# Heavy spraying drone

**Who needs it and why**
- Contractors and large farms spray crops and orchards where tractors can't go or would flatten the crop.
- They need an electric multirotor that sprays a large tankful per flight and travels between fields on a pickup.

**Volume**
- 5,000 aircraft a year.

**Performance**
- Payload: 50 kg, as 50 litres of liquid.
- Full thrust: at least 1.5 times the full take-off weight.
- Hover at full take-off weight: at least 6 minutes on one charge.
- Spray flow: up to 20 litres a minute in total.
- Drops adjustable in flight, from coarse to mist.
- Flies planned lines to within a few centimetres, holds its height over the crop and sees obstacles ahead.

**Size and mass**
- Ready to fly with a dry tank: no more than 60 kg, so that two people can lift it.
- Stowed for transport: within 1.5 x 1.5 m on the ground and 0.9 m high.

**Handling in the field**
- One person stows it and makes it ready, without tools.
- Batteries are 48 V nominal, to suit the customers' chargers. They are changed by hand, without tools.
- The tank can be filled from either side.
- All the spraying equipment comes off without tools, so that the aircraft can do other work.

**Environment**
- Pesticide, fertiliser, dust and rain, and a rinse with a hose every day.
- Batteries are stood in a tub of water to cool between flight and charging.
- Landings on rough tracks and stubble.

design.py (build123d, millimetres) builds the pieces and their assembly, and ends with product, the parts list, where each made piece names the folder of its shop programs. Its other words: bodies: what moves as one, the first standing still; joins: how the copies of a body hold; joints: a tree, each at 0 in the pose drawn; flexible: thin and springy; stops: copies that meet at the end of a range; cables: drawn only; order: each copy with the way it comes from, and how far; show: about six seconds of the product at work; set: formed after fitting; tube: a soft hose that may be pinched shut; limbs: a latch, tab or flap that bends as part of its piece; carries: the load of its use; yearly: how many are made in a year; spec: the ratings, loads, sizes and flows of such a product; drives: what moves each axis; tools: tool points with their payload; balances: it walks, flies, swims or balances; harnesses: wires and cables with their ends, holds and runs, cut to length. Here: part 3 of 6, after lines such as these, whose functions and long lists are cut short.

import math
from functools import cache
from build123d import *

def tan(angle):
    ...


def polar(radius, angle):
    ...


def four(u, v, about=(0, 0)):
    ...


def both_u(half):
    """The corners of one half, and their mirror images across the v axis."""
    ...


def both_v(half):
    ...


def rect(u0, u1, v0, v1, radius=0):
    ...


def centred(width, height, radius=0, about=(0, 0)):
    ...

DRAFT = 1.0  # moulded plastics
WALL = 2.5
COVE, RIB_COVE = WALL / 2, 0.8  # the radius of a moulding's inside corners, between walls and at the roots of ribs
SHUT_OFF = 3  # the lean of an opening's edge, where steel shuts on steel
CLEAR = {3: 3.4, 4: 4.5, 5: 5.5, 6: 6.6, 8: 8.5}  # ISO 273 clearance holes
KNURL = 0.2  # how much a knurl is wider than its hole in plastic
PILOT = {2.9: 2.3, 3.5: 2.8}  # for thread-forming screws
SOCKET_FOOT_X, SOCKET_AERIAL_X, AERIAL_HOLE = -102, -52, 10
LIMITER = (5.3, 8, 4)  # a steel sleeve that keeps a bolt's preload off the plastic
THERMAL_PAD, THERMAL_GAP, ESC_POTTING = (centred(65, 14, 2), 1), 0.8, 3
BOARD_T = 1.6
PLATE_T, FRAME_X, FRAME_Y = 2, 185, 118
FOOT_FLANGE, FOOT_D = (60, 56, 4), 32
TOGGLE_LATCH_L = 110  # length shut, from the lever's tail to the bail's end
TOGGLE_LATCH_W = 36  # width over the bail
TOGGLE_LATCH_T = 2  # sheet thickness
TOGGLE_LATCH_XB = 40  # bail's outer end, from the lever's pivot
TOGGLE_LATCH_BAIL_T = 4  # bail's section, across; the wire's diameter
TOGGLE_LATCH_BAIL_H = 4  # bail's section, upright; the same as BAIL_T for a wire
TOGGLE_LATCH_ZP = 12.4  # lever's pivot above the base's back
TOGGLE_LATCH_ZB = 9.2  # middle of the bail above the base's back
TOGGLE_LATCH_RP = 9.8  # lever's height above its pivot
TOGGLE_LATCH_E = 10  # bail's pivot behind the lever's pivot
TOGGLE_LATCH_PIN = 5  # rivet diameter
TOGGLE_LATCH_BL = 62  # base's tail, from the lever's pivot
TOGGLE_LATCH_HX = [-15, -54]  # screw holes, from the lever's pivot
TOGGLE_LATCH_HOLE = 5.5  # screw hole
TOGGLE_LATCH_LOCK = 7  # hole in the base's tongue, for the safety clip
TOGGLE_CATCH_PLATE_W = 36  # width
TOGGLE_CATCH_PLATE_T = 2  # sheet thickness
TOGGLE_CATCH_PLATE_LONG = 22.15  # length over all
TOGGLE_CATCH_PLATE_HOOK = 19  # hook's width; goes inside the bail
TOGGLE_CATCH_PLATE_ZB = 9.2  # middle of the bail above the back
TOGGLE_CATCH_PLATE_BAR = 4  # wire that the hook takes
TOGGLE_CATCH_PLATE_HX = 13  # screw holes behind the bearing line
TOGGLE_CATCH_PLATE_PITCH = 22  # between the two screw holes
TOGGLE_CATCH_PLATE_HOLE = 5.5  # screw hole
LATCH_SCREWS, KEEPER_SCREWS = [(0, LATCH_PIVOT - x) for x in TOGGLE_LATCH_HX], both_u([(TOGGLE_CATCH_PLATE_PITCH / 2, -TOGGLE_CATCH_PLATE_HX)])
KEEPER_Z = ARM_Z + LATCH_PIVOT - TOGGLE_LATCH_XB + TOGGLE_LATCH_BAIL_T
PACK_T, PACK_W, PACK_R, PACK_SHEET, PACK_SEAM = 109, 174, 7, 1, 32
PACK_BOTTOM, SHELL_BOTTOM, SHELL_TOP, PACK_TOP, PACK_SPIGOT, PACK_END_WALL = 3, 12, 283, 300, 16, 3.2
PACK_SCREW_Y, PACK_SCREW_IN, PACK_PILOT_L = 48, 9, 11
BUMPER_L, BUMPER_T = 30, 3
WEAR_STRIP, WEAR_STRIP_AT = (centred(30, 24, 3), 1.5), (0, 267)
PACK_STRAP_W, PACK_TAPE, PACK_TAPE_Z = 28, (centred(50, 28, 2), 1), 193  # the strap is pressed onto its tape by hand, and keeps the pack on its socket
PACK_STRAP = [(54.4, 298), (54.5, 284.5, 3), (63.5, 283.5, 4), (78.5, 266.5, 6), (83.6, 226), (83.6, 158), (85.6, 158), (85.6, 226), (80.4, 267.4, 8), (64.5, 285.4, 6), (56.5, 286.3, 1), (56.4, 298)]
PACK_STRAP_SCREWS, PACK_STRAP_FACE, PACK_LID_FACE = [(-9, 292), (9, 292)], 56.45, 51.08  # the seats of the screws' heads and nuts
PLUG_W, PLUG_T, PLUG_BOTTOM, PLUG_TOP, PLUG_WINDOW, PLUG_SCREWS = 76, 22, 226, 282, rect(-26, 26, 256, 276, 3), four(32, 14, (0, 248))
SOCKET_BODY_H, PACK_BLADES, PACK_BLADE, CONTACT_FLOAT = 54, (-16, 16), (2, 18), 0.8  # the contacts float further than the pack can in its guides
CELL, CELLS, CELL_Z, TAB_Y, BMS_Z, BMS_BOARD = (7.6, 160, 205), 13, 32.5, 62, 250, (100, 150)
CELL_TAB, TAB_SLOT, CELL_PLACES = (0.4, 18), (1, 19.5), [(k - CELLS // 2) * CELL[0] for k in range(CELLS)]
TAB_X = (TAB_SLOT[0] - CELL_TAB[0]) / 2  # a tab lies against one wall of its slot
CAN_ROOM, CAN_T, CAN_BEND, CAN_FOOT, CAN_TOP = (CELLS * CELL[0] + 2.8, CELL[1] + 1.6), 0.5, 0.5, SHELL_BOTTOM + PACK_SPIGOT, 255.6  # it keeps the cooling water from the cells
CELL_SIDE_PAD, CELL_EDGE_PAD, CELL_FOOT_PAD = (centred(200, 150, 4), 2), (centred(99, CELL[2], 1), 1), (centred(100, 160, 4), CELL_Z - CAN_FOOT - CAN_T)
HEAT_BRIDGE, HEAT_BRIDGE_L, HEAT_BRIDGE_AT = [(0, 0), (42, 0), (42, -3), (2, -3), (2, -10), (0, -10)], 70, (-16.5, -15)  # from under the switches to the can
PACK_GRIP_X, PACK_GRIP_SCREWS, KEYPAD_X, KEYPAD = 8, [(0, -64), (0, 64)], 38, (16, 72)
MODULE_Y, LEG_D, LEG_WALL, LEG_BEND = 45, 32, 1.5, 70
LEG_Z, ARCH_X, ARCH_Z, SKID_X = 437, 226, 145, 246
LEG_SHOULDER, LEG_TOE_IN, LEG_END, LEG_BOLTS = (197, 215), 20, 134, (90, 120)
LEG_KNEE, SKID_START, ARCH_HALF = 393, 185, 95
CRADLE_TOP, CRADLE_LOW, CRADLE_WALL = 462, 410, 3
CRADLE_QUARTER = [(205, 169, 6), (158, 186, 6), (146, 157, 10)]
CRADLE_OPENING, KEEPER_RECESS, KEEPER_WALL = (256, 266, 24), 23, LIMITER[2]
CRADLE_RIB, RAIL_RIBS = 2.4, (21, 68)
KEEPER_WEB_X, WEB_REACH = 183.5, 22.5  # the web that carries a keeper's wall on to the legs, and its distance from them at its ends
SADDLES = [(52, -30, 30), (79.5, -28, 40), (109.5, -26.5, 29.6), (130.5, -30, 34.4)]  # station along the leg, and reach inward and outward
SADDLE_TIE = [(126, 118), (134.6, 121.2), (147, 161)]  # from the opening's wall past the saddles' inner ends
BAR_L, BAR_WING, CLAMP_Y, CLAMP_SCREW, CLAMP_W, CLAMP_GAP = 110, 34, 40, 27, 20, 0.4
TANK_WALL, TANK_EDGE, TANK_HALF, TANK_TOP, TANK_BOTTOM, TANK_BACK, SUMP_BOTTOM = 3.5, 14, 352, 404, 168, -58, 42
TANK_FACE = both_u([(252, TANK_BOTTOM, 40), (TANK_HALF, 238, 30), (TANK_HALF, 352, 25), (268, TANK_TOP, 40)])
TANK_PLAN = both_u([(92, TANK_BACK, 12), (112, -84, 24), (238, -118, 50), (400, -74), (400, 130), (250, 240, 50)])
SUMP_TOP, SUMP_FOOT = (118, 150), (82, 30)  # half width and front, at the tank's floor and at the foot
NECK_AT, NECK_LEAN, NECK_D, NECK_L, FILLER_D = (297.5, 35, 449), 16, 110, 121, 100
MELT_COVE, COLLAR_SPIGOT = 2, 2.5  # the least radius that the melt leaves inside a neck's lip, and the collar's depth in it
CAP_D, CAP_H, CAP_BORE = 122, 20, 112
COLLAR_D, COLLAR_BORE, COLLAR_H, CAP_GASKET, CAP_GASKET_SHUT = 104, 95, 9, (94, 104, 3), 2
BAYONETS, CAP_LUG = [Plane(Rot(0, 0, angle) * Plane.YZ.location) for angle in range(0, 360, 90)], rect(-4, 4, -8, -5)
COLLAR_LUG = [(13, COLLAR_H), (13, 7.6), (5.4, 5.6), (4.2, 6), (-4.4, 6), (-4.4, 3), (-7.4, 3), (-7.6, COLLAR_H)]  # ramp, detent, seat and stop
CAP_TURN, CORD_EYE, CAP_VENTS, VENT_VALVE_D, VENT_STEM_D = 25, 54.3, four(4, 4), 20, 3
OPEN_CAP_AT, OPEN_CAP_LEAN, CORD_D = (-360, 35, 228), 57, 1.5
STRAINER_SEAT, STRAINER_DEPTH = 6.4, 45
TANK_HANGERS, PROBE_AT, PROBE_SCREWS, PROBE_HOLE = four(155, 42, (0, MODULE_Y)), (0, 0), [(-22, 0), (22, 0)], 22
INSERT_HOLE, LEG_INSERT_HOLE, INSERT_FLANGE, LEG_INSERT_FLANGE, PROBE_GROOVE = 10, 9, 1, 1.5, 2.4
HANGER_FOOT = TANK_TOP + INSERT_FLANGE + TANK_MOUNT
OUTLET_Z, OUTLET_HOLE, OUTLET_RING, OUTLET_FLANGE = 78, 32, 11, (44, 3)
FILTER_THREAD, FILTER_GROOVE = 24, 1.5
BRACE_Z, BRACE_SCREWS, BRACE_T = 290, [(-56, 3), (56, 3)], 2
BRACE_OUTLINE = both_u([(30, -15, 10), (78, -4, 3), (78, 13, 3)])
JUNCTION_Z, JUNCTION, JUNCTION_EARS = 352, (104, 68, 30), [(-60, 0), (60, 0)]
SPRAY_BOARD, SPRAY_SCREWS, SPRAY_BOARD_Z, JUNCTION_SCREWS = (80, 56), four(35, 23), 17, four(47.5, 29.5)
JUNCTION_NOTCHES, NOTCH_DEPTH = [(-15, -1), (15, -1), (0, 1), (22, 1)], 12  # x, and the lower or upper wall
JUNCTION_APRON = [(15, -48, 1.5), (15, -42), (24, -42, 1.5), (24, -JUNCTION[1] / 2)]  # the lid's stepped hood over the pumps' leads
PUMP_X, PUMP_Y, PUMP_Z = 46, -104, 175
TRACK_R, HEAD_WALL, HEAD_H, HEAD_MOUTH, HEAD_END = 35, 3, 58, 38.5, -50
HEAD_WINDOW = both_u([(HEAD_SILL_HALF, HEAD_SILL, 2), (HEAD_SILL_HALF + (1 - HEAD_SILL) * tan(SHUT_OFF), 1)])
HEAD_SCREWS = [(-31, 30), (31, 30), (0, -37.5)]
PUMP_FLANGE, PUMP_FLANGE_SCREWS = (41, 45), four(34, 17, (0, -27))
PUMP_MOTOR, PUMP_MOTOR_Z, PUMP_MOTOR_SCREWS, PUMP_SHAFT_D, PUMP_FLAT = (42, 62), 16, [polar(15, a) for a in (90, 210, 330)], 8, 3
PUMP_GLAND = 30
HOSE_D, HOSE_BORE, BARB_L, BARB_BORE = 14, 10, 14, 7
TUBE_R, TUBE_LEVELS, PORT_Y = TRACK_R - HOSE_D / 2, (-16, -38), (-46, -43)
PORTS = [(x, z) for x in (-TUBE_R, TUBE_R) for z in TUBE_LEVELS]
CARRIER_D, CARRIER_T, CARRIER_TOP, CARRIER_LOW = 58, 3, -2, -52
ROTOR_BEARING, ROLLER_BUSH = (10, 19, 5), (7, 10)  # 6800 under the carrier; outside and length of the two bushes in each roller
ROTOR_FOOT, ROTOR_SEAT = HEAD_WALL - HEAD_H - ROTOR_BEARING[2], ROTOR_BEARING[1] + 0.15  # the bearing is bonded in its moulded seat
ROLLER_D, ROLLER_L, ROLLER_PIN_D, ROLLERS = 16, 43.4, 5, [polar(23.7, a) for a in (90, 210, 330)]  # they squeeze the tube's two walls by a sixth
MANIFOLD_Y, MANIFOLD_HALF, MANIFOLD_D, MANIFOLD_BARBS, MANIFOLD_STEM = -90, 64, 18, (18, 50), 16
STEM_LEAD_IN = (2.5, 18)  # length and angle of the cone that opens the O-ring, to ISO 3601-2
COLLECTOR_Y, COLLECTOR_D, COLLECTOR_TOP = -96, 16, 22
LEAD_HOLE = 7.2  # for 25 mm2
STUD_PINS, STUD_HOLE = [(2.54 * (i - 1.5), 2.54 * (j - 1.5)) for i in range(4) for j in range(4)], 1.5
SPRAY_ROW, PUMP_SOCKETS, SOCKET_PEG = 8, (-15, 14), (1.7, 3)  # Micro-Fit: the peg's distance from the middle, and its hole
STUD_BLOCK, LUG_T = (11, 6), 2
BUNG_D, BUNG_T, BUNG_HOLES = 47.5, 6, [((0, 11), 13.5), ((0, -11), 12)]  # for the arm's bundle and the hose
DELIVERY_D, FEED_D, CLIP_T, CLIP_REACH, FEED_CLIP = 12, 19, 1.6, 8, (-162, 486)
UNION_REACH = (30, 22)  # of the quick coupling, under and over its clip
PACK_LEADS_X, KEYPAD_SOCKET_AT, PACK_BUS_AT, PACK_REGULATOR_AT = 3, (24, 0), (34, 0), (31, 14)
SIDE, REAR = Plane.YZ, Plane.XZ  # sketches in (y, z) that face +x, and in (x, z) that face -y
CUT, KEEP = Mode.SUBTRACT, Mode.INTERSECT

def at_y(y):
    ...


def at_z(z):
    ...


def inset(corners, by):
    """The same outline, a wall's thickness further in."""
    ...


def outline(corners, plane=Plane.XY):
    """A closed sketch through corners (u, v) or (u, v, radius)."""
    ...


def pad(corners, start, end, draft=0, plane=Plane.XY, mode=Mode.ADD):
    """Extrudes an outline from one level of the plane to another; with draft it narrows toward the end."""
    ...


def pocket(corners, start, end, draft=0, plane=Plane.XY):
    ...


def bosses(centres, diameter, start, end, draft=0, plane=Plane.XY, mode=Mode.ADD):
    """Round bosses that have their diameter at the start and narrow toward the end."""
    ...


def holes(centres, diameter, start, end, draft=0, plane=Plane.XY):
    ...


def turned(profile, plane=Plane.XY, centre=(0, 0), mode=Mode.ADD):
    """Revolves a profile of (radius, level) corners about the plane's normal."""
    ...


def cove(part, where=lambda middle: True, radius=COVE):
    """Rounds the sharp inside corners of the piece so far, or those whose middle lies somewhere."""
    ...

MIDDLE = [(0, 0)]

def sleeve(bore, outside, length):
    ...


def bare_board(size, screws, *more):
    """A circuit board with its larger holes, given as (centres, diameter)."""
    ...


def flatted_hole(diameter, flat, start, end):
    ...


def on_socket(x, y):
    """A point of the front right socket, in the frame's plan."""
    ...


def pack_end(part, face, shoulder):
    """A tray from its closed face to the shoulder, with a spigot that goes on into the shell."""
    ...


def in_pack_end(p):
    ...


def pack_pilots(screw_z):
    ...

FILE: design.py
@cache
def make_pack_lid():
    rim, rib = SHELL_TOP - PACK_SPIGOT, BMS_BOARD[1] / 2 + 1
    with BuildPart() as part:
        pack_end(part, PACK_TOP, SHELL_TOP)
        pocket(both_u([(28, rim - 1), (27, SHELL_TOP - 5, 2)]), PACK_T / 2 - 6, PACK_T / 2, plane=SIDE)
        for side in (-1, 1):
            pad(centred(PACK_T - 5, 1.7, 0, (0, side * rib)), rim, PACK_TOP - 1, -0.5)
            pad(rect(-0.85, 0.85, side * rib, side * (PACK_W - 5) / 2), rim, PACK_TOP - 1, -0.5)
        cove(part, in_pack_end, RIB_COVE)
        pack_pilots(SHELL_TOP - PACK_SCREW_IN)
        for side in (-1, 1):  # the ribs go on into the can's mouth and hold it down
            pad(centred(CAN_ROOM[0] - 1, 1.4, 0, (0, side * rib)), BMS_Z + BOARD_T, rim, -0.5)
            pad(rect(-0.7, 0.7, side * rib, side * (CAN_ROOM[1] / 2 - 0.3)), BMS_Z + BOARD_T, rim, -0.5)
        with BuildSketch(at_z(PACK_TOP)), Locations((-28, 0)), GridLocations(0, 6, 1, 19):
            Rectangle(40, 2.5)
        extrude(amount=0.8)
        holes([(PACK_GRIP_X, y) for _, y in PACK_GRIP_SCREWS], 4, PACK_TOP, PACK_TOP - WALL)
        pocket(centred(8, 14, 2, (KEYPAD_X, 0)), PACK_TOP, PACK_TOP - WALL)
        holes(PACK_STRAP_SCREWS, CLEAR[3] + 0.1, PACK_T / 2, PACK_T / 2 - 4, DRAFT, SIDE)
    return part.part


@cache
def make_pack_handle():
    arch = [(-80, 0), (80, 0), (78, 12, 4), (44, 13, 12), (24, 28, 24), (-24, 28, 24), (-44, 13, 12), (-78, 12, 4)]
    with BuildPart() as part:
        extrude(outline(arch, SIDE), 14, both=True)
        pad(centred(26, 162, 6), 0, 30, 2, mode=KEEP)
        with BuildPart(mode=CUT):
            extrude(outline([(c[0], 0) if k < 2 else c for k, c in enumerate(inset(arch, 3))], SIDE), 14, both=True)
            pad(centred(20, 156, 3), 0, 30, 2, mode=KEEP)
            holes(PACK_GRIP_SCREWS, 8, 0, 20, -DRAFT)
        extrude(outline(both_u([(42, -1), (21, 20, 18)]), SIDE), 14, both=True, mode=CUT)
        holes(PACK_GRIP_SCREWS, PILOT[3.5], 0, 10, 0.5)
    return part.part


@cache
def make_pack_bumper():
    """A cap over the corner at the origin; the pack lies toward +x, +y and +z."""
    t, reach = BUMPER_T, BUMPER_L - BUMPER_T
    with BuildPart() as part:
        pad([(-t, -t, PACK_R + t), (reach, -t), (reach, reach), (-t, reach)], -t, reach + 3)
        fillet([e for e in part.edges().group_by(Axis.Z)[0] if max(e.center().X, e.center().Y) < reach - 1], 5)
        pocket([(0, 0, PACK_R), (50, 0), (50, 50), (0, 50)], 0, 50)
        split(bisect_by=Plane((reach, 14, 0), z_dir=(-1, -1, -0.9)))
    return part.part


@cache
def make_pack_wear_strip():
    with BuildPart() as part:
        extrude(outline(WEAR_STRIP[0]), WEAR_STRIP[1])
    return part.part


@cache
def make_pack_strap():
    """As closed: from the lid over the plug, and down the outside of the bay."""
    with BuildPart() as part:
        extrude(outline(PACK_STRAP, REAR), PACK_STRAP_W / 2, both=True)
        holes(PACK_STRAP_SCREWS, CLEAR[3], PACK_T / 2 - 1, PACK_T / 2 + 3, plane=SIDE)
    return part.part


@cache
def make_strap_tape():
    with BuildPart() as part:
        extrude(outline(PACK_TAPE[0]), PACK_TAPE[1])
    return part.part


@cache
def make_cell():
    with BuildPart() as part:
        pad(centred(*CELL[:2], 2), 0, CELL[2])
        for y in (-TAB_Y, TAB_Y):
            pad(centred(*CELL_TAB, 0, (TAB_X, y)), CELL[2], BMS_Z + BOARD_T + 2 - CELL_Z)
    return part.part


@cache
def make_cell_side_pad():
    with BuildPart() as part:
        extrude(outline(CELL_SIDE_PAD[0]), CELL_SIDE_PAD[1])
    return part.part


@cache
def make_cell_edge_pad():
    with BuildPart() as part:
        extrude(outline(CELL_EDGE_PAD[0]), CELL_EDGE_PAD[1])
    return part.part


@cache
def make_cell_can():
    """One half, folded from sheet; the seams at its corners and to the other half are laser-welded."""
    x, y, bend, floor = CAN_ROOM[0] / 2, CAN_ROOM[1] / 2, CAN_BEND + CAN_T, CAN_FOOT + CAN_T
    with BuildPart() as part:
        pad(both_v([(x + CAN_T, y + CAN_T, bend), (0, y + CAN_T), (0, y), (x, y, CAN_BEND)]), CAN_FOOT + bend, CAN_TOP)
        pad([(0, CAN_FOOT), (x + CAN_T, CAN_FOOT, bend), (x + CAN_T, floor + 2), (x, floor + 2), (x, floor, CAN_BEND), (0, floor)], CAN_BEND - y, y - CAN_BEND, plane=REAR)
    return part.part


@cache
def make_cell_foot_pad():
    with BuildPart() as part:
        extrude(outline(CELL_FOOT_PAD[0]), CELL_FOOT_PAD[1])
    return part.part


CELL_TABS = [(x, y) for x in CELL_PLACES for y in (-TAB_Y, TAB_Y)]
BRIDGE_PLACE = Pos(-CAN_ROOM[0] / 2, HEAT_BRIDGE_AT[1], BMS_Z - THERMAL_GAP)


@cache
def make_pack_board():
    with BuildPart() as part:
        add(bare_board(BMS_BOARD, [], ([(PACK_LEADS_X, y) for y in PACK_BLADES], LEAD_HOLE)))
        with BuildSketch(), Locations(*CELL_TABS):
            SlotOverall(TAB_SLOT[1], TAB_SLOT[0], rotation=90)
        extrude(amount=BOARD_T, mode=CUT)
    return part.part


@cache
def make_pack_potting():
    """It shuts the can, and beds the tabs and the board."""
    with BuildPart() as part:
        pad(centred(*CAN_ROOM, CAN_BEND), CELL_Z + CELL[2], BMS_Z + BOARD_T)
        pocket(centred(*BMS_BOARD, 3), BMS_Z - 0.1, BMS_Z + BOARD_T)
        holes([PACK_REGULATOR_AT, *[(PACK_LEADS_X, y) for y in PACK_BLADES]], 11.5, BMS_Z - 1.2, BMS_Z)  # round the solder joints
        with BuildSketch(Plane((TAB_X, 0, CELL_Z + CELL[2]))), Locations(*CELL_TABS):
            Rectangle(*CELL_TAB)
        extrude(amount=BMS_Z - CELL_Z - CELL[2], mode=CUT)
        pocket(THERMAL_PAD[0], BMS_Z - THERMAL_GAP, BMS_Z, plane=Plane(Pos(*HEAT_BRIDGE_AT) * Rot(0, 0, 90)))
        add(BRIDGE_PLACE * make_pack_heat_bridge(), mode=CUT)
    return part.part


@cache
def make_pack_heat_bridge():
    with BuildPart() as part:
        extrude(outline(HEAT_BRIDGE, REAR), HEAT_BRIDGE_L / 2, both=True)
    return part.part


@cache
def make_pack_plug():
    face = PACK_T / 2
    with BuildPart() as part:
        extrude(outline([(face, PLUG_BOTTOM), (face + PLUG_T, PLUG_BOTTOM), (face + PLUG_T, PLUG_TOP - 16, 6), (face + 8, PLUG_TOP, 4), (face, PLUG_TOP)], REAR), PLUG_W / 2, both=True)
        pad(inset(PLUG_WINDOW, 0.05), face, face - 4, plane=SIDE)  # the pack's weight bears on this spigot
        for y in PACK_BLADES:
            pocket(inset(centred(*PACK_BLADE, 0, (face + PLUG_T / 2, y)), -CONTACT_FLOAT), PLUG_BOTTOM, PLUG_BOTTOM + 22)
        holes(PLUG_SCREWS, 3, face, face + 7, plane=SIDE)
    return part.part


@cache
def make_pack_keypad():
    with BuildPart() as part:
        extrude(outline(centred(*KEYPAD, 6)), 1)
        bosses([(0, 26)], 11, 1, 1.8)
        bosses([(0, y) for y in range(-26, 15, 10)], 4, 1, 1.3)
    return part.part


# ---------------------------------------------------------------- legs and cradle


def on_leg(along, outward=0):
    """The plan position on or beside the front right leg's level end, about the module's middle."""
    step, aside = polar(along, -90 - LEG_TOE_IN), polar(outward, -LEG_TOE_IN)
    return LEG_SHOULDER[0] + step[0] + aside[0], LEG_SHOULDER[1] + step[1] + aside[1]


def leg_corners():
    front = [(*on_leg(LEG_END), LEG_Z), (*LEG_SHOULDER, LEG_Z), (SKID_X, LEG_KNEE, LEG_D / 2), (SKID_X, SKID_START, LEG_D / 2), (ARCH_X, ARCH_HALF, ARCH_Z)]
    return front + [(x, -y, z) for x, y, z in reversed(front)]


def bent_tube(corners, bend, outside, bore):
    """Sweeps a tube along straights that are joined by bends of one radius."""
    points = [Vector(c) for c in corners]
    with BuildLine() as path:
        start = points[0]
        for before, p, after in zip(points, points[1:], points[2:]):
            a, b = (before - p).normalized(), (after - p).normalized()
            half = math.acos(a.dot(b)) / 2
            reach = bend / math.tan(half)
            if (p + a * reach - start).length > 1e-6:
                Line(start, p + a * reach)
            start = p + b * reach
            ThreePointArc(p + a * reach, p + (a + b).normalized() * (bend / math.sin(half) - bend), start)
        Line(start, points[-1])
    with BuildSketch(Plane(points[0], z_dir=points[1] - points[0])) as ring:
        Circle(outside / 2)
        Circle(bore / 2, mode=CUT)
    sweep(ring.sketch, path.wire())


@cache
def make_leg_hoop():
    with BuildPart() as part:
        bent_tube(leg_corners(), LEG_BEND, LEG_D, LEG_D - 2 * LEG_WALL)
        holes(both_v([on_leg(s) for s in LEG_BOLTS]), LEG_INSERT_HOLE, LEG_Z, LEG_Z + LEG_D)
    return part.part


CRADLE_BOLTS = [p for s in LEG_BOLTS for p in four(*on_leg(s))]
CRADLE_HANGERS = [(x, y - MODULE_Y) for x, y in TANK_HANGERS]
CRADLE_SEATS = four(*on_socket(SOCKET_FOOT_X, 0), (0, -MODULE_Y))


def cradle_plan(recess=FRAME_X):
    """With a recess in each side for a latch's keeper."""
    side, low, high = CRADLE_QUARTER[0][0], -MODULE_Y - KEEPER_RECESS, KEEPER_RECESS - MODULE_Y
    return both_u([*both_v(CRADLE_QUARTER)[3:], (side, low, 5), (recess, low, 3), (recess, high, 3), (side, high, 5), *CRADLE_QUARTER])


def cradle_skin(draft=DRAFT, mode=Mode.ADD):
    pad(cradle_plan(), CRADLE_TOP, CRADLE_LOW, -draft, mode=mode)


def leg_planes():
    """Level planes at the legs' shoulders, with x along each leg's end."""
    x, y = polar(1, -90 - LEG_TOE_IN)
    return [Plane((i * LEG_SHOULDER[0], j * LEG_SHOULDER[1], 0), x_dir=(i * x, j * y, 0), z_dir=(0, 0, 1)) for i, j in four(1, 1)]

def leg_notches(mode=Mode.ADD):
    apex = LEG_Z + LEG_D / 2 / math.sin(math.radians(SHUT_OFF))
    notch = both_u([(0, apex, LEG_D / 2), ((apex - CRADLE_LOW + 1) * tan(SHUT_OFF), CRADLE_LOW - 1)])
    for leg in leg_planes():
        pad(notch, 25, LEG_END + 1, plane=Plane(leg.origin, x_dir=leg.y_dir, z_dir=leg.x_dir), mode=mode)


def keeper_seat(side):
    """At the hook's line, on the drafted wall of the recess; x points outward."""
    return Pos(0, -MODULE_Y, 0) * Rot(0, 0, 90 - 90 * side) * Pos(FRAME_X, 0, CRADLE_TOP) * Rot(0, -DRAFT, 0) * Pos(0, 0, KEEPER_Z - CRADLE_TOP - TOGGLE_LATCH_ZB * tan(DRAFT))


def cradle_rib(start, end, thickness=CRADLE_RIB):
    """A rib that is left standing in the hollow of each side rail."""
    for side in (-1, 1):
        a, b = Vector(side * start[0], start[1]), Vector(side * end[0], end[1])
        pad(rect(-0.6, (b - a).length + 0.6, -thickness / 2, thickness / 2), CRADLE_TOP - 1, CRADLE_LOW - 1, 0.5, Plane(a, x_dir=b - a, z_dir=(0, 0, 1)), CUT)


def cradle_ribs():
    """They pass each latch's pull to the feet's seats and the legs, and keep the rails from twisting."""
    inner, outer = CRADLE_OPENING[0] / 2, CRADLE_QUARTER[0][0]
    rear, front = (k * KEEPER_RECESS - MODULE_Y for k in (-1, 1))
    web = both_v([on_leg(SADDLES[1][0], WEB_REACH), (KEEPER_WEB_X, RAIL_RIBS[1])])
    for ends in zip(web, web[1:]):
        cradle_rib(*ends, CRADLE_WALL)
    for y, reach in ((rear, KEEPER_WEB_X), (front, KEEPER_WEB_X), *[(y, outer) for y in RAIL_RIBS]):
        cradle_rib((inner, y), (reach, y))
    for ends in (*[[on_leg(station, k) for k in reach] for station, *reach in SADDLES], *zip(SADDLE_TIE, SADDLE_TIE[1:])):
        for end in (-1, 1):
            cradle_rib(*[(x, end * y) for x, y in ends])


@cache
def cradle_moulding():
    plan, opening, under = cradle_plan(FRAME_X + WALL - KEEPER_WALL), centred(*CRADLE_OPENING), CRADLE_TOP - CRADLE_WALL
    foot, r = HANGER_FOOT, LEG_D / 2
    with BuildPart() as part:
        cradle_skin()
        with BuildPart(mode=CUT) as room:
            pad(inset(plan, WALL), under, CRADLE_LOW, -DRAFT)
            pocket(inset(opening, -WALL), CRADLE_TOP - 1, CRADLE_LOW - 1, DRAFT)
            cradle_ribs()
            fillet([e for e in creases(room.part) if e.center().Z > CRADLE_LOW + 1], COVE)
        pocket(opening, CRADLE_TOP, CRADLE_LOW, DRAFT)
        bosses(CRADLE_HANGERS, 17, under + 1, foot, DRAFT)
        bosses(CRADLE_BOLTS, 12, under + 1, LEG_Z + r + LEG_INSERT_FLANGE, DRAFT)
        cove(part)
        with BuildPart():
            for seat in CRADLE_SEATS:
                turned([(FOOT_D / 2 + 0.2, CRADLE_TOP), (FOOT_D / 2 + 3.2, CRADLE_TOP), (FOOT_D / 2 + 2.9, CRADLE_TOP + 14), (FOOT_D / 2 + 1.4, CRADLE_TOP + 14), (FOOT_D / 2 + 0.42, CRADLE_TOP + 12)], centre=seat)
        cove(part, radius=RIB_COVE)
        leg_notches(CUT)
        holes(CRADLE_HANGERS, 12, CRADLE_TOP, foot + 3, DRAFT)
        holes(CRADLE_HANGERS, CLEAR[4], foot, foot + 3)
        holes(CRADLE_BOLTS, CLEAR[6] + 0.2, CRADLE_TOP, LEG_Z + r, 0.5)
    return part.part


@cache
def make_cradle():
    with BuildPart() as part:
        add(cradle_moulding())
        for side in (-1, 1):
            holes(KEEPER_SCREWS, LIMITER[1] - KNURL, 1, -KEEPER_WALL - 1, plane=Plane(keeper_seat(side) * SIDE.location))
    return part.part


def bar_profile():
    """A vee that rides on the leg's arch, under a flat top for the tank."""
    top, vee = TANK_BOTTOM - ARCH_Z, LEG_D / 2 / math.cos(math.radians(30))
    return both_u([(0, vee), (17, vee - 17 * tan(30), 2), (20, CLAMP_GAP, 1), (BAR_WING, CLAMP_GAP, 1), (BAR_WING, 6.5, 1), (22, 6.5, 1), (19.5, 13, 2), (12, 17.5, 1), (16, top - 2.5, 1), (16, top, 1)])


@cache
def make_support_bar():
    with BuildPart() as part:
        extrude(outline(bar_profile(), REAR), BAR_L / 2, both=True)
        holes(four(CLAMP_SCREW, CLAMP_Y), 4, 0, 9)
    return part.part


@cache
def make_bar_clamp():
    r = LEG_D / 2
    with BuildPart() as part:
        bosses(MIDDLE, LEG_D + 8, -CLAMP_W, CLAMP_W, plane=REAR)
        pad(centred(2 * BAR_WING + 2, 2 * CLAMP_W), 0, -4)
        pad(centred(2 * BAR_WING, CLAMP_W, 4), 0, -r - 5, DRAFT, mode=KEEP)
        holes(MIDDLE, LEG_D, -CLAMP_W, CLAMP_W, plane=REAR)
        holes([(-CLAMP_SCREW, 0), (CLAMP_SCREW, 0)], CLEAR[4] + 0.1, 0, -4, DRAFT)
    return part.part


def make_toggle_latch_base():
    lever = TOGGLE_LATCH_W - 2 * max(TOGGLE_LATCH_BAIL_T, TOGGLE_LATCH_BAIL_H / 1.4) - 2  # width over the lever
    wide = lever - 2 * TOGGLE_LATCH_T - 0.3
    ear = TOGGLE_LATCH_RP - TOGGLE_LATCH_T - 0.3
    with BuildPart() as base:
        with Locations(((ear - TOGGLE_LATCH_BL) / 2, 0, TOGGLE_LATCH_T / 2)):
            Box(TOGGLE_LATCH_BL + ear, wide, TOGGLE_LATCH_T)
        fillet(base.edges().filter_by(Axis.Z).group_by(Axis.X)[0], wide / 3)
        with BuildSketch(Plane.XZ):  # two ears, bent up, carry the pivot
            with Locations((0, TOGGLE_LATCH_ZP)):
                Circle(ear)
            with Locations((0, TOGGLE_LATCH_ZP / 2)):
                Rectangle(2 * ear, TOGGLE_LATCH_ZP)
        extrude(amount=wide / 2, both=True)
        with Locations((0, 0, TOGGLE_LATCH_T + 50)):
            Box(3 * ear, wide - 2 * TOGGLE_LATCH_T, 100, mode=Mode.SUBTRACT)
        with Locations(*[(x, 0, TOGGLE_LATCH_T) for x in TOGGLE_LATCH_HX]):
            Hole(TOGGLE_LATCH_HOLE / 2)
        with Locations(Location((0, 0, TOGGLE_LATCH_ZP), (90, 0, 0))):
            Cylinder(TOGGLE_LATCH_PIN / 2, lever + 1.4)  # the rivet
        for side in (-1, 1):
            with Locations(Location((0, side * (lever / 2 + 0.4), TOGGLE_LATCH_ZP), (90, 0, 0))):
                Cylinder(TOGGLE_LATCH_PIN * 0.8, 0.6)
        if TOGGLE_LATCH_LOCK:  # the tongue stands through the lever
            with BuildSketch(Plane.XZ):
                with Locations((sum(TOGGLE_LATCH_HX) / 2, TOGGLE_LATCH_ZP + TOGGLE_LATCH_RP + TOGGLE_LATCH_LOCK / 2 + 1)):
                    Circle(TOGGLE_LATCH_LOCK / 2 + 2)
                with Locations((sum(TOGGLE_LATCH_HX) / 2, (TOGGLE_LATCH_ZP + TOGGLE_LATCH_RP + TOGGLE_LATCH_LOCK / 2 + 1) / 2)):
                    Rectangle(TOGGLE_LATCH_LOCK + 4, TOGGLE_LATCH_ZP + TOGGLE_LATCH_RP + TOGGLE_LATCH_LOCK / 2 + 1)
                with Locations((sum(TOGGLE_LATCH_HX) / 2, TOGGLE_LATCH_ZP + TOGGLE_LATCH_RP + TOGGLE_LATCH_LOCK / 2 + 1)):
                    Circle(TOGGLE_LATCH_LOCK / 2, mode=Mode.SUBTRACT)
            extrude(amount=TOGGLE_LATCH_T / 2, both=True)
    return base.part


def make_toggle_latch_lever():
    wire = max(TOGGLE_LATCH_BAIL_T, TOGGLE_LATCH_BAIL_H / 1.4)
    wide = TOGGLE_LATCH_W - 2 * wire - 2
    top = TOGGLE_LATCH_ZP + TOGGLE_LATCH_RP
    tail = TOGGLE_LATCH_XB - TOGGLE_LATCH_L
    with BuildPart() as lever:
        with BuildSketch(Plane.XZ):  # the flanges, deep at the pivots
            with Locations((0, TOGGLE_LATCH_ZP)):
                Circle(TOGGLE_LATCH_RP)
            with Locations((-TOGGLE_LATCH_E, TOGGLE_LATCH_ZB)):
                Circle(wire / 2 + TOGGLE_LATCH_T)
            with Locations((0.72 * tail, top - TOGGLE_LATCH_T)):
                Circle(TOGGLE_LATCH_T)
            make_hull()
        extrude(amount=wide / 2, both=True)
        with Locations((tail / 2, 0, top - TOGGLE_LATCH_T - 50)):
            Box(4 * TOGGLE_LATCH_L, wide - 2 * TOGGLE_LATCH_T, 100, mode=Mode.SUBTRACT)
        with Locations((50, 0, top)):
            Box(100, wide - 2 * TOGGLE_LATCH_T, 4 * TOGGLE_LATCH_T, mode=Mode.SUBTRACT)
        with BuildSketch(Plane.XZ):  # the finger tab, bent up a little
            Polygon((0.7 * tail, top - TOGGLE_LATCH_T), (0.85 * tail, top - TOGGLE_LATCH_T), (tail, top + TOGGLE_LATCH_T), (tail, top + 2 * TOGGLE_LATCH_T), (0.85 * tail, top), (0.7 * tail, top), align=None)
        extrude(amount=wide / 2, both=True)
        fillet(lever.edges().filter_by(Axis.Z).group_by(Axis.X)[0], wide / 7)
        with Locations(Location((0, 0, TOGGLE_LATCH_ZP), (90, 0, 0))):
            Cylinder(TOGGLE_LATCH_PIN / 2 + 0.05, 2 * wide, mode=Mode.SUBTRACT)
        with Locations(Location((-TOGGLE_LATCH_E, 0, TOGGLE_LATCH_ZB), (90, 0, 0))):
            Cylinder(wire / 2 + 0.05, 2 * wide, mode=Mode.SUBTRACT)
        if TOGGLE_LATCH_LOCK:  # slot for the base's tongue
            near = sum(TOGGLE_LATCH_HX) / 2 + TOGGLE_LATCH_LOCK / 2 + 3.5
            far = -math.hypot(sum(TOGGLE_LATCH_HX) / 2, TOGGLE_LATCH_RP + TOGGLE_LATCH_LOCK / 2 + 1) - TOGGLE_LATCH_LOCK / 2 - 2.5
            with Locations(((near + far) / 2, 0, top)):
                Box(near - far, TOGGLE_LATCH_T + 1, 4 * TOGGLE_LATCH_T, mode=Mode.SUBTRACT)
    return lever.part


def make_toggle_latch_bail():
    wire = max(TOGGLE_LATCH_BAIL_T, TOGGLE_LATCH_BAIL_H / 1.4)
    y = (TOGGLE_LATCH_W - TOGGLE_LATCH_BAIL_T) / 2
    back = -TOGGLE_LATCH_E - wire / 2
    with BuildPart() as bail:
        with BuildLine():
            path = FilletPolyline((back, -y, TOGGLE_LATCH_ZB), (TOGGLE_LATCH_XB - TOGGLE_LATCH_BAIL_T / 2, -y, TOGGLE_LATCH_ZB), (TOGGLE_LATCH_XB - TOGGLE_LATCH_BAIL_T / 2, y, TOGGLE_LATCH_ZB), (back, y, TOGGLE_LATCH_ZB), radius=1.3 * wire)
        with BuildSketch(Plane((back, -y, TOGGLE_LATCH_ZB), x_dir=(0, 1, 0), z_dir=(1, 0, 0))):
            if TOGGLE_LATCH_BAIL_T == TOGGLE_LATCH_BAIL_H:
                Circle(TOGGLE_LATCH_BAIL_T / 2)
            else:
                Rectangle(TOGGLE_LATCH_BAIL_T, TOGGLE_LATCH_BAIL_H)
        sweep(path=path)
        for side in (-1, 1):  # the ends turn in, through the lever's flanges
            with Locations(Location((-TOGGLE_LATCH_E, side * (TOGGLE_LATCH_W / 2 - wire - 1 - TOGGLE_LATCH_T + y) / 2, TOGGLE_LATCH_ZB), (90, 0, 0))):
                Cylinder(wire / 2, y - (TOGGLE_LATCH_W / 2 - wire - 1 - TOGGLE_LATCH_T))
    return bail.part


def make_toggle_catch_plate_plate():
    rear = TOGGLE_CATCH_PLATE_LONG - TOGGLE_CATCH_PLATE_T
    top = TOGGLE_CATCH_PLATE_ZB + 0.75 * TOGGLE_CATCH_PLATE_BAR  # where the hook starts to curl over the bail
    with BuildPart() as plate:
        with Locations(((rear + 0.2) / 2, 0, TOGGLE_CATCH_PLATE_T / 2)):
            Box(rear - 0.2, TOGGLE_CATCH_PLATE_W, TOGGLE_CATCH_PLATE_T)
        fillet(plate.edges().filter_by(Axis.Z), 1.5 * TOGGLE_CATCH_PLATE_T)
        with BuildSketch(Plane.XZ):  # the hook, bent up from the plate
            with Locations((-TOGGLE_CATCH_PLATE_T / 2, top / 2 + TOGGLE_CATCH_PLATE_T / 2)):
                Rectangle(TOGGLE_CATCH_PLATE_T, top - TOGGLE_CATCH_PLATE_T)
            with Locations((0, TOGGLE_CATCH_PLATE_T)):
                Circle(TOGGLE_CATCH_PLATE_T)
            with Locations((TOGGLE_CATCH_PLATE_BAR, top)):
                Circle(TOGGLE_CATCH_PLATE_BAR + TOGGLE_CATCH_PLATE_T)
                Circle(TOGGLE_CATCH_PLATE_BAR, mode=Mode.SUBTRACT)
            with Locations((TOGGLE_CATCH_PLATE_BAR + 50, top)):
                Rectangle(100, 6 * TOGGLE_CATCH_PLATE_BAR, mode=Mode.SUBTRACT)
            with Locations((TOGGLE_CATCH_PLATE_BAR / 2, top - 1.5 * TOGGLE_CATCH_PLATE_BAR)):
                Rectangle(TOGGLE_CATCH_PLATE_BAR, 3 * TOGGLE_CATCH_PLATE_BAR, mode=Mode.SUBTRACT)
            with Locations((TOGGLE_CATCH_PLATE_T, TOGGLE_CATCH_PLATE_T / 2)):
                Rectangle(2 * TOGGLE_CATCH_PLATE_T, TOGGLE_CATCH_PLATE_T)
        extrude(amount=TOGGLE_CATCH_PLATE_HOOK / 2, both=True)
        with Locations((TOGGLE_CATCH_PLATE_HX, -TOGGLE_CATCH_PLATE_PITCH / 2, TOGGLE_CATCH_PLATE_T), (TOGGLE_CATCH_PLATE_HX, TOGGLE_CATCH_PLATE_PITCH / 2, TOGGLE_CATCH_PLATE_T)):
            Hole(TOGGLE_CATCH_PLATE_HOLE / 2)
    return plate.part


# ---------------------------------------------------------------- tank

NECKS = [Pos(side * NECK_AT[0], *NECK_AT[1:]) * Rot(0, side * NECK_LEAN, 0) for side in (-1, 1)]
CAPS = [Pos(*OPEN_CAP_AT) * Rot(0, OPEN_CAP_LEAN, 0), NECKS[1] * Pos(0, 0, COLLAR_H + CAP_GASKET_SHUT)]
WALL_INSERTS = [*[(side * PUMP_X + x, PUMP_Z + z) for side in (-1, 1) for x, z in PUMP_FLANGE_SCREWS], *[(x, BRACE_Z + z) for x, z in BRACE_SCREWS], *[(x, JUNCTION_Z + z) for x, z in JUNCTION_EARS]]
TOP_INSERTS = TANK_HANGERS + [(PROBE_AT[0] + x, PROBE_AT[1] + y) for x, y in PROBE_SCREWS]


def creases(solid):
    """The edges at which two faces meet at an angle."""
    sides = {}
    for face in solid.faces():
        for edge in face.edges():
            sides.setdefault(edge, []).append(face.normal_at(edge.position_at(0.5)))
    return [edge for edge, normals in sides.items() if len(normals) == 2 and normals[0].dot(normals[1]) < 0.98]


@cache
def tank_skin(wall=0):
    """The tank as it leaves the mould, or with a wall the room in it."""
    with BuildPart() as sump:
        floor = SUMP_BOTTOM
        extrude(outline(inset(both_u([(SUMP_FOOT[0], floor), (SUMP_TOP[0], TANK_BOTTOM + 30)]), wall), REAR), 200, both=True)
        extrude(outline(inset([(-190, floor - 20), (SUMP_FOOT[1] - 15, floor - 20), (SUMP_TOP[1], TANK_BOTTOM + 40), (-190, TANK_BOTTOM + 40)], wall), SIDE), 200, both=True, mode=KEEP)
        fillet([e for e in sump.edges() if e.center().Z < TANK_BOTTOM and e.center().Y > -150], 22 - wall)
    with BuildPart() as part:
        extrude(outline(inset(TANK_FACE, wall), REAR), 300, both=True)
        add(sump.part)
        pad(rect(-500, 500, -150, 280), 0, 500, mode=KEEP)
        fillet([e for e in creases(part.part) if -149 < e.center().Y < 279], 10 + wall)
        pad(inset(TANK_PLAN, wall), 0, 500, mode=KEEP)
        fillet(creases(part.part), TANK_EDGE - wall)
        r = NECK_D / 2 - wall
        for neck in NECKS:
            turned([(0, -wall), (r, -wall, max(4 - wall, MELT_COVE)), (r, -NECK_L), (0, -NECK_L)], Plane(neck))
        fillet([e for e in creases(part.part) if e.center().Z < TANK_TOP + 1], 3 + wall)
    return part.part


@cache
def make_tank():
    with BuildPart() as part:
        add(tank_skin())
        add(tank_skin(TANK_WALL), mode=CUT)
        for neck in NECKS:
            holes(MIDDLE, FILLER_D, 1, -TANK_WALL - 1, plane=Plane(neck))
        holes(WALL_INSERTS, INSERT_HOLE, 1, -6, plane=at_y(TANK_BACK))
        holes([(0, OUTLET_Z)], OUTLET_HOLE, 1, -6, plane=at_y(TANK_BACK))
        holes(TOP_INSERTS, INSERT_HOLE, TANK_TOP + 1, TANK_TOP - 6)
        holes([PROBE_AT], PROBE_HOLE, TANK_TOP + 1, TANK_TOP - 6)
    return part.part


@cache
def make_filler_collar():
    """Welded into the neck's mouth, it gives the cap a true seat and four bayonet ramps."""
    r, bore = COLLAR_D / 2, COLLAR_BORE / 2
    with BuildPart() as part:
        for plane in BAYONETS:
            pad(COLLAR_LUG, r - 2, CAP_BORE / 2, plane=plane)
        bosses(MIDDLE, CAP_BORE - 1, COLLAR_H, 0, DRAFT, mode=KEEP)
        turned([(bore + 0.1, -COLLAR_SPIGOT), (FILLER_D / 2, -COLLAR_SPIGOT), (FILLER_D / 2, 0), (r - 0.2, 0), (r, COLLAR_H), (bore + 2, COLLAR_H), (bore + 2, STRAINER_SEAT), (bore, STRAINER_SEAT)])
    return part.part


def cap_windows(mode=Mode.ADD):
    """The mould forms each lug's face through a window, which lies outside the gasket."""
    face = CAP_LUG[2][1]
    for angle in range(0, 360, 90):
        plane = Plane.XY.rotated((0, 0, angle))
        loft([outline(rect(COLLAR_D / 2 + 0.4 - k, CAP_BORE / 2 + 0.3, -4.1 - k, 4.1 + k), plane.offset(z)) for z, k in ((face, 0), (WALL, (WALL - face) * tan(SHUT_OFF)))], ruled=True, mode=mode)


@cache
def make_filler_cap():
    """About its ceiling, which carries the gasket."""
    r, low = CAP_BORE / 2, WALL - CAP_H
    with BuildPart() as part:
        turned([(0, WALL), (r + 2.4, WALL, 2), (r + 2.8, low), (r + 0.3, low), (r, 0, COVE), (0, 0)])
        with BuildPart():
            for angle in range(0, 360, 30):
                pad(rect(r + 1.5, CAP_D / 2, -2, 2, 1), low, 0, 2, Plane.XY.rotated((0, 0, angle)))
            for plane in BAYONETS:
                pad(CAP_LUG, COLLAR_D / 2 + 0.5, r + 1, plane=plane)
        cap_windows(CUT)
        turned([(9, WALL - 1), (12, WALL - 1), (11.5, WALL + 3), (9.5, WALL + 3)])
        holes(CAP_VENTS, 4, WALL, 0)
        holes(MIDDLE, VENT_STEM_D, WALL, 0)
    return part.part


@cache
def make_cap_gasket():
    return sleeve(*CAP_GASKET)


@cache
def make_vent_valve():
    """An umbrella under the cap: it lets air in and no liquid out."""
    r = VENT_STEM_D / 2
    with BuildPart() as part:
        turned([(0, -1.6), (VENT_VALVE_D / 2, -0.5), (VENT_VALVE_D / 2, 0), (r, 0), (r, WALL), (r + 0.6, WALL), (r - 0.4, WALL + 2.5), (0, WALL + 2.5)])
    return part.part


@cache
def make_filler_strainer():
    r, depth = COLLAR_BORE / 2 - 0.3, STRAINER_DEPTH
    with BuildPart() as part:
        turned([(0, -depth), (r - 6, -depth, 3), (r, -3), (r, 0), (r + 2, 0), (r + 2, 1.5), (r - 1.1, 1.5), (r - 7.3, 1.5 - depth, 1.5), (0, 1.5 - depth)])
        with BuildSketch(at_z(-depth)):
            for y in range(-30, 31, 5):
                with Locations((0, y)):
                    Rectangle(2 * round(math.sqrt(36**2 - y**2)), 2)
        extrude(amount=1.5, mode=CUT)
    return part.part


@cache
def blind_insert(d, hole, flange, across):
    with BuildPart() as part:
        turned([(d / 2, flange), (across / 2, flange), (across / 2, 0), (hole / 2, 0), (hole / 2, -d - 10), (0, -d - 10), (0, -d - 8), (d / 2, -d - 8)])
    return part.part


@cache
def make_level_probe():
    with BuildPart() as part:
        pad(centred(56, 35, 14), INSERT_FLANGE, INSERT_FLANGE + 3)
        holes(MIDDLE, PROBE_HOLE + 8, 0, PROBE_GROOVE)
        turned([(0, 18), (13, 18, 2), (13, PROBE_GROOVE), (PROBE_HOLE / 2 - 0.2, PROBE_GROOVE), (PROBE_HOLE / 2 - 0.2, -8), (4, -8), (4, -320), (10, -320, 3), (10, -345, 3), (0, -345)])
        holes(PROBE_SCREWS, CLEAR[4], 0, 5)
    return part.part


@cache
def make_outlet_boss():
    (across, top), bore = OUTLET_FLANGE, FILTER_THREAD / 2
    with BuildPart() as part:
        turned([(bore, -10), (OUTLET_HOLE / 2, -10), (OUTLET_HOLE / 2, 0), (across / 2, 0), (across / 2, top, 1.5), (bore + 2.7, top), (bore + 2.7, top - FILTER_GROOVE), (bore, top - FILTER_GROOVE)])
    return part.part


@cache
def make_outlet_filter():
    """It screws out of its boss to be cleaned."""
    with BuildPart() as part:
        r, bore, groove, seat = FILTER_THREAD / 2, MANIFOLD_STEM / 2 + 0.15, MANIFOLD_STEM / 2 + 1.6, OUTLET_FLANGE[1]
        turned([(bore, OUTLET_RING - 1.4), (groove, OUTLET_RING - 1.4), (groove, OUTLET_RING + 1.4), (bore + 1, OUTLET_RING + 1.4), (bore + 1, 14), (15, 14, 2), (16, seat), (r, seat), (r, -10), (r - 1, -11), (r - 1, -40), (0, -40), (0, -38.5), (r - 2.5, -38.5), (r - 2.5, -4), (6, -2), (6, 0), (bore, 0), (bore, 5), (MANIFOLD_STEM / 2 - 0.03, 5), (MANIFOLD_STEM / 2 - 0.03, 7), (bore, 8)])
        bosses([polar(15.2, angle) for angle in range(0, 360, 45)], 4, seat, 11)
        for z in range(-37, -11, 2):
            pocket(centred(12, 30), z, z + 0.8)
    return part.part


@cache
def make_tank_brace():
    with BuildPart() as part:
        extrude(outline(BRACE_OUTLINE), BRACE_T)
        holes(BRACE_SCREWS, CLEAR[4], 0, BRACE_T)
    return part.part


@cache
def make_notch_grommet(bore):
    """It slides into its notch, and the lid's gasket shuts it in. The origin is on the rim, in the middle of the wall."""
    with BuildPart() as part:
        pad(notch_outline(0), -1.3, 1.3, plane=REAR)
        for side in (-1, 1):
            pad(both_u([(5.5, -NOTCH_DEPTH - 1, 4.5), (5.5, 0)]), side * 1.3, side * 2.3, plane=REAR)
        holes([(0, 4.5 - NOTCH_DEPTH)], bore, -3, 3, plane=REAR)
    return part.part


def notch_outline(top):
    return both_u([(4, -NOTCH_DEPTH, 3.5), (4 + (NOTCH_DEPTH + top) * tan(2), top)])


@cache
def make_junction_case():
    rim, depth = centred(*JUNCTION[:2], 6), JUNCTION[2]
    with BuildPart() as part:
        pad(rim, depth, 0, -DRAFT)
        pad(centred(132, 22, 6), 0, 3, DRAFT)
        pocket(inset(rim, 2), depth, WALL, DRAFT)
        bosses(JUNCTION_SCREWS, 7.5, 1, depth, 0.5)
        bosses(SPRAY_SCREWS, 6.5, 1, SPRAY_BOARD_Z, DRAFT)
        cove(part, lambda p: abs(p.X) < JUNCTION[0] / 2 - 1, 1)
        holes(JUNCTION_SCREWS, PILOT[2.9], depth, depth - 9, 0.5)
        holes(JUNCTION_SCREWS, 4.6, 0, depth - 11, DRAFT)
        holes(SPRAY_SCREWS, PILOT[2.9], SPRAY_BOARD_Z, 3, 0.5)
        holes(JUNCTION_EARS, CLEAR[4], 0, 3)
        for x, side in JUNCTION_NOTCHES:
            pocket(notch_outline(1), -side * 29, -side * 36, plane=REAR.shift_origin((x, 0, depth)))
    return part.part


@cache
def make_junction_lid():
    with BuildPart() as part:
        pad(both_u([*JUNCTION_APRON, *centred(*JUNCTION[:2], 6)[1:3]]), 0, WALL, 2)
        pad(centred(74, 62, 8), WALL, WALL + 8, 20)
        pocket(centred(70.5, 58.5, 6), 0, 8, 20)
        cove(part)
        holes(JUNCTION_SCREWS, CLEAR[3], 0, WALL)
    return part.part


@cache
def make_spray_board():
    pegs = [(x, side * (SPRAY_ROW + SOCKET_PEG[0])) for x, side in zip((*PUMP_SOCKETS, 0), (-1, -1, 1))]
    return bare_board(SPRAY_BOARD, SPRAY_SCREWS, (pegs, SOCKET_PEG[1]))


# ---------------------------------------------------------------- pumps


def horseshoe(radius, mouth, end, level):
    with BuildSketch(at_z(level)) as sketch:
        with BuildLine():
            ThreePointArc((radius, 0), (0, radius), (-radius, 0))
            Polyline((-radius, 0), (-mouth, -28), (-mouth, end), (mouth, end), (mouth, -28), (radius, 0))
        make_face()
    return sketch.sketch


@cache
def make_pump_head():
    lean, floor = HEAD_H * tan(0.5), HEAD_WALL - HEAD_H
    with BuildPart() as part:
        loft([horseshoe(TRACK_R + HEAD_WALL + k, HEAD_MOUTH + HEAD_WALL + k, HEAD_END - k, z) for z, k in ((0, lean / 2), (-HEAD_H, -lean / 2))], ruled=True)
        for x, y in HEAD_SCREWS[:2]:
            pad(rect(36, 47.5, -4, 4, 3.5), 0, -12, DRAFT, Plane.XY.rotated((0, 0, math.degrees(math.atan2(y, x)))))
        loft([horseshoe(TRACK_R + k, HEAD_MOUTH + k, PORT_Y[0] - 0.35 - k, z) for z, k in ((0, lean / 2), (floor, -lean / 2))], ruled=True, mode=CUT)
        cove(part, lambda p: abs(p.Z - floor) < 0.1 and p.Y > PORT_Y[1])
        pocket(HEAD_WINDOW, 44, 55, plane=REAR)
        for side in (-1, 1):  # the port plate slides down behind these ribs
            pad(centred(4, 2.6, 0, (side * 38.3, PORT_Y[1] + 1.4)), floor - 1, 0, 0.5)
        bosses(HEAD_SCREWS[2:], 9, floor - 1, 0, 0.7)
        holes(HEAD_SCREWS[2:], 5, -HEAD_H, -16, 0.7)
        holes(HEAD_SCREWS, PILOT[3.5], 0, -12, 0.5)
        bosses(MIDDLE, ROTOR_BEARING[1] + 5, floor, ROTOR_FOOT - 2, DRAFT)
        cove(part, lambda p: p.Z < floor + 0.1 and abs(p.X) < TRACK_R / 2 and p.Y > PORT_Y[1], RIB_COVE)
        holes(MIDDLE, ROTOR_SEAT, floor, ROTOR_FOOT)
        holes(MIDDLE, ROTOR_BEARING[1] - 2.4, ROTOR_FOOT, ROTOR_FOOT - 2)
    return part.part


@cache
def make_pump_bracket():
    with BuildPart() as part:
        extrude(horseshoe(TRACK_R + HEAD_WALL + 0.3, HEAD_MOUTH + HEAD_WALL + 0.3, HEAD_END, 0), 3)
        pad(both_u([(37, 0), (41, PUMP_FLANGE[1])]), 0, 3)
        loft([outline(rect(k - 41, 41 - k, PUMP_FLANGE[0] + k, PUMP_FLANGE[1]), at_z(z)) for z, k in ((0, 0), (-52, 52 * tan(0.5)))], ruled=True)
        turned([(0, 2), (28, 2), (22, PUMP_MOTOR_Z, 1), (0, PUMP_MOTOR_Z)])
        turned([(0, 0), (25.5, 0), (20, PUMP_MOTOR_Z - 3), (0, PUMP_MOTOR_Z - 3)], mode=CUT)
        cove(part, lambda p: abs(p.X) < 40, 1.5)
        holes(MIDDLE, 20.2, PUMP_MOTOR_Z - 3, PUMP_MOTOR_Z)
        holes(PUMP_MOTOR_SCREWS, CLEAR[3], PUMP_MOTOR_Z - 3, PUMP_MOTOR_Z)
        holes(HEAD_SCREWS, 4, 0, 3)
        holes(PUMP_FLANGE_SCREWS, CLEAR[4] + 0.1, -PUMP_FLANGE[1], -PUMP_FLANGE[0], DRAFT, REAR)
    return part.part


@cache
def make_pump_motor():
    r, h = PUMP_MOTOR[0] / 2, PUMP_MOTOR[1]
    with BuildPart() as part:
        turned([(4.05, -2), (10, -2), (10, 0), (r, 0), (r, 30), (r - 1, 31), (r - 1, 44), (r + 1, 45), (r + 1, 50), (r - 1, 51), (r - 1, h, 3), (9, h), (9, h + 12), (6.5, h + 13), (6, h + PUMP_GLAND), (0, h + PUMP_GLAND), (0, 20), (7.05, 20), (7.05, 14), (4.05, 14)])
        holes(PUMP_MOTOR_SCREWS, 3, 0, 7)
    return part.part


@cache
def make_pump_shaft():
    with BuildPart() as part:
        bosses(MIDDLE, PUMP_SHAFT_D, 15, -30)
        bosses(MIDDLE, 14, 14.05, 19.95)
        pocket(rect(PUMP_FLAT, 6, -6, 6), -30, -5)
    return part.part


@cache
def make_roller_carrier():
    with BuildPart() as part:
        bosses(MIDDLE, CARRIER_D, CARRIER_TOP - CARRIER_T, CARRIER_TOP, DRAFT)
        bosses(MIDDLE, 14, CARRIER_TOP, 8, DRAFT)
        bosses(MIDDLE, 14, CARRIER_TOP - CARRIER_T, -14, DRAFT)
        cove(part)
        for end in (-14, 8):
            flatted_hole(PUMP_SHAFT_D + 0.1, PUMP_FLAT + 0.05, CARRIER_TOP - CARRIER_T, end)
        holes(ROLLERS, ROLLER_PIN_D - KNURL, CARRIER_TOP - CARRIER_T, CARRIER_TOP)
    return part.part


@cache
def make_carrier_plate():
    with BuildPart() as part:
        bosses(MIDDLE, CARRIER_D, CARRIER_LOW + CARRIER_T, CARRIER_LOW, DRAFT)
        bosses(MIDDLE, 12.4, CARRIER_LOW, HEAD_WALL - HEAD_H, DRAFT)
        cove(part)
        bosses(MIDDLE, ROTOR_BEARING[0] + 0.04, CARRIER_LOW, ROTOR_FOOT)
        holes(MIDDLE, 5, CARRIER_LOW + CARRIER_T, ROTOR_FOOT, DRAFT)
        holes(ROLLERS, ROLLER_PIN_D - KNURL, CARRIER_LOW, CARRIER_LOW + CARRIER_T)
    return part.part


@cache
def make_pump_roller():
    return sleeve(ROLLER_BUSH[0], ROLLER_D, ROLLER_L)


def barbs(centres, start, way, plane=REAR):
    """Hose tails that taper to their tip."""
    r = HOSE_BORE / 2
    for centre in centres:
        turned([(0, start), (r + 0.25, start), (r + 0.05, start + way * (BARB_L - 2)), (r - 0.4, start + way * BARB_L), (0, start + way * BARB_L)], plane, centre)


@cache
def make_port_plate():
    outer, inner = -PORT_Y[0], -PORT_Y[1]
    with BuildPart() as part:
        pad(rect(-38, 38, HEAD_WALL - HEAD_H, -0.1, 1), inner, outer, plane=REAR)
        barbs(PORTS, outer, 1)
        barbs(PORTS, inner, -1)
        holes(PORTS, BARB_BORE + 0.3, outer + BARB_L, inner, 0.5, REAR)
        holes(PORTS, BARB_BORE + 0.3, inner - BARB_L, inner, 0.6, REAR)
    return part.part


def hose_loop(start, end, apex):
    """A hose that runs out along y to its apex, turns in a half circle and comes back."""
    a, b = Vector(start[0], apex, start[2]), Vector(end[0], apex, end[2])
    with BuildPart() as part:
        bent_tube([start, a, b, end], (b - a).length / 2, HOSE_D, HOSE_BORE)
    return part.part


@cache
def make_pump_tube():
    return hose_loop((-TUBE_R, PORT_Y[1], 0), (TUBE_R, PORT_Y[1], 0), TUBE_R)


def suction_span(k):
    """From a right-hand pump inlet to its tail on the manifold, across and down."""
    return MANIFOLD_BARBS[k] - (PUMP_X - TUBE_R), OUTLET_Z - PUMP_Z - TUBE_LEVELS[1 - k]


@cache
def suction_hose(k):
    span = math.hypot(*suction_span(k))
    return hose_loop((0, 0, 0), (0, MANIFOLD_Y - MANIFOLD_D / 2 - 2 - PUMP_Y - PORT_Y[0], -span), -BARB_L - 2 - 8 * k - span / 2)


@cache
def make_manifold():
    tails, root = both_u([(x, 0) for x in MANIFOLD_BARBS]), MANIFOLD_D / 2 + 2
    stem, r, (cone, angle) = MANIFOLD_Y - TANK_BACK, MANIFOLD_STEM / 2, STEM_LEAD_IN
    with BuildPart() as part:
        bosses(MIDDLE, MANIFOLD_D, -MANIFOLD_HALF, MANIFOLD_HALF, plane=SIDE)
        bosses(tails, 13, 0, root, plane=REAR)
        barbs(tails, root, 1)
        turned([(0, 0), (r, 0), (r, stem + cone, 2), (r - cone * tan(angle), stem, 0.3), (0, stem)], REAR)
        for side in (-1, 1):
            holes(MIDDLE, 13.5, side * MANIFOLD_HALF, 0, 0.5, SIDE)
        holes(tails, BARB_BORE + 0.4, root + BARB_L, 0, 0.5, REAR)
        holes(MIDDLE, 11.5, stem, 0, 0.5, REAR)
    return part.part


@cache
def make_manifold_plug():
    with BuildPart() as part:
        turned([(0, 2), (MANIFOLD_D / 2 - 0.1, 2), (MANIFOLD_D / 2, 0), (6.75, 0), (6.69, -7), (4.9, -7), (4.7, 0), (0, 0)])
    return part.part


@cache
def make_collector():
    tails, root, low = [(0, z) for z in TUBE_LEVELS], -COLLECTOR_D / 2 - 2, TUBE_LEVELS[1] - 11
    with BuildPart() as part:
        turned([(0, low - 1), (COLLECTOR_D / 2 - 1, low, 3), (COLLECTOR_D / 2 - 1, 0), (COLLECTOR_D / 2, 1), (COLLECTOR_D / 2, 14), (6.5, 15), (6.5, COLLECTOR_TOP), (0, COLLECTOR_TOP)])
        bosses(tails, 12.5, 0, root, plane=REAR)
        barbs(tails, root, -1)
        holes(MIDDLE, 9.5, COLLECTOR_TOP, low + WALL, 0.5)
        holes(tails, BARB_BORE + 0.4, root - BARB_L, 0, 0.5, REAR)
    return part.part


@cache
def make_hose_clip():
    with BuildPart() as part:
        bosses(MIDDLE, HOSE_D + 1.2, 0, 6)
        pad(rect(HOSE_D / 2 - 1, HOSE_D / 2 + 3, -2.5, 2.5, 1), 0, 6)
        holes(MIDDLE, HOSE_D - 0.2, 0, 6)
    return part.part

@cache
def make_hose_coupling():
    with BuildPart() as part:
        turned([(3.3, -10), (4.68, -10), (4.77, 0), (8.5, 0, 2), (8.5, 16, 1), (7, 16), (7, 19), (3.3, 19)])
        bosses([polar(8.2, angle) for angle in range(0, 360, 60)], 4, 3, 14)
    return part.part


@cache
def make_hose_union():
    """Parted when the platform is lifted off; its waist lies in a clip."""
    r, (low, high) = DELIVERY_D / 2, UNION_REACH
    with BuildPart() as part:
        turned([(3.3, -low), (7, -low), (7, -24), (9, -24, 1), (9, -17), (8, -16), (9, -15), (9, -5.2, 1), (r, -5.2), (r, 5.2), (8, 5.2, 1), (8, high - 3, 1), (7, high - 3), (7, high), (3.3, high)])
    return part.part


# ---------------------------------------------------------------- what holds the wiring


@cache
def make_cable_bung():
    with BuildPart() as part:
        bosses(MIDDLE, BUNG_D, 0, BUNG_T)
        for centre, diameter in BUNG_HOLES:
            holes([centre], diameter, 0, BUNG_T)
    return part.part


@cache
def make_p_clip(d):
    """Its screw is at the origin, and its loop lies toward +x."""
    loop = [(d / 2 + CLIP_REACH, (d + CLIP_T) / 2)]
    with BuildPart() as part:
        pad([(-5, -5, 4.5), (loop[0][0], -5), (loop[0][0], 5), (-5, 5, 4.5)], 0, CLIP_T)
        bosses(loop, d + CLIP_T - 0.1, -5, 5, plane=REAR)
        holes(loop, d, -5, 5, plane=REAR)
        holes(MIDDLE, CLEAR[4], 0, CLIP_T)
    return part.part


@cache
def make_stud_terminal():
    side, high = STUD_BLOCK
    with BuildPart() as part:
        pad(centred(side, side), 0, high)
        bosses(MIDDLE, 6, high, high + 11)
        bosses(STUD_PINS, STUD_HOLE - 0.2, 0, -3)
    return part.part


# ---------------------------------------------------------------- standard parts

HEADS = {"ISO4762": {5: (8.5, 5), 6: (10, 6)}, "ISO7380": {3: (5.7, 1.65), 4: (7.6, 2.2), 5: (9.5, 2.75), 6: (10.5, 3.3), 8: (14, 4.4)}, "TAPPING": {2.9: (5.5, 2.4), 3.5: (6.6, 2.9)}}
NUTS = {3: (5.5, 2.4, 4), 4: (7, 3.2, 5), 5: (8, 4.7, 6.2), 6: (10, 5.2, 7), 8: (13, 6.8, 9.2)}


def hexagon(across, start, end, mode=Mode.ADD):
    pad([polar(across / math.sqrt(3), a) for a in range(0, 360, 60)], start, end, mode=mode)
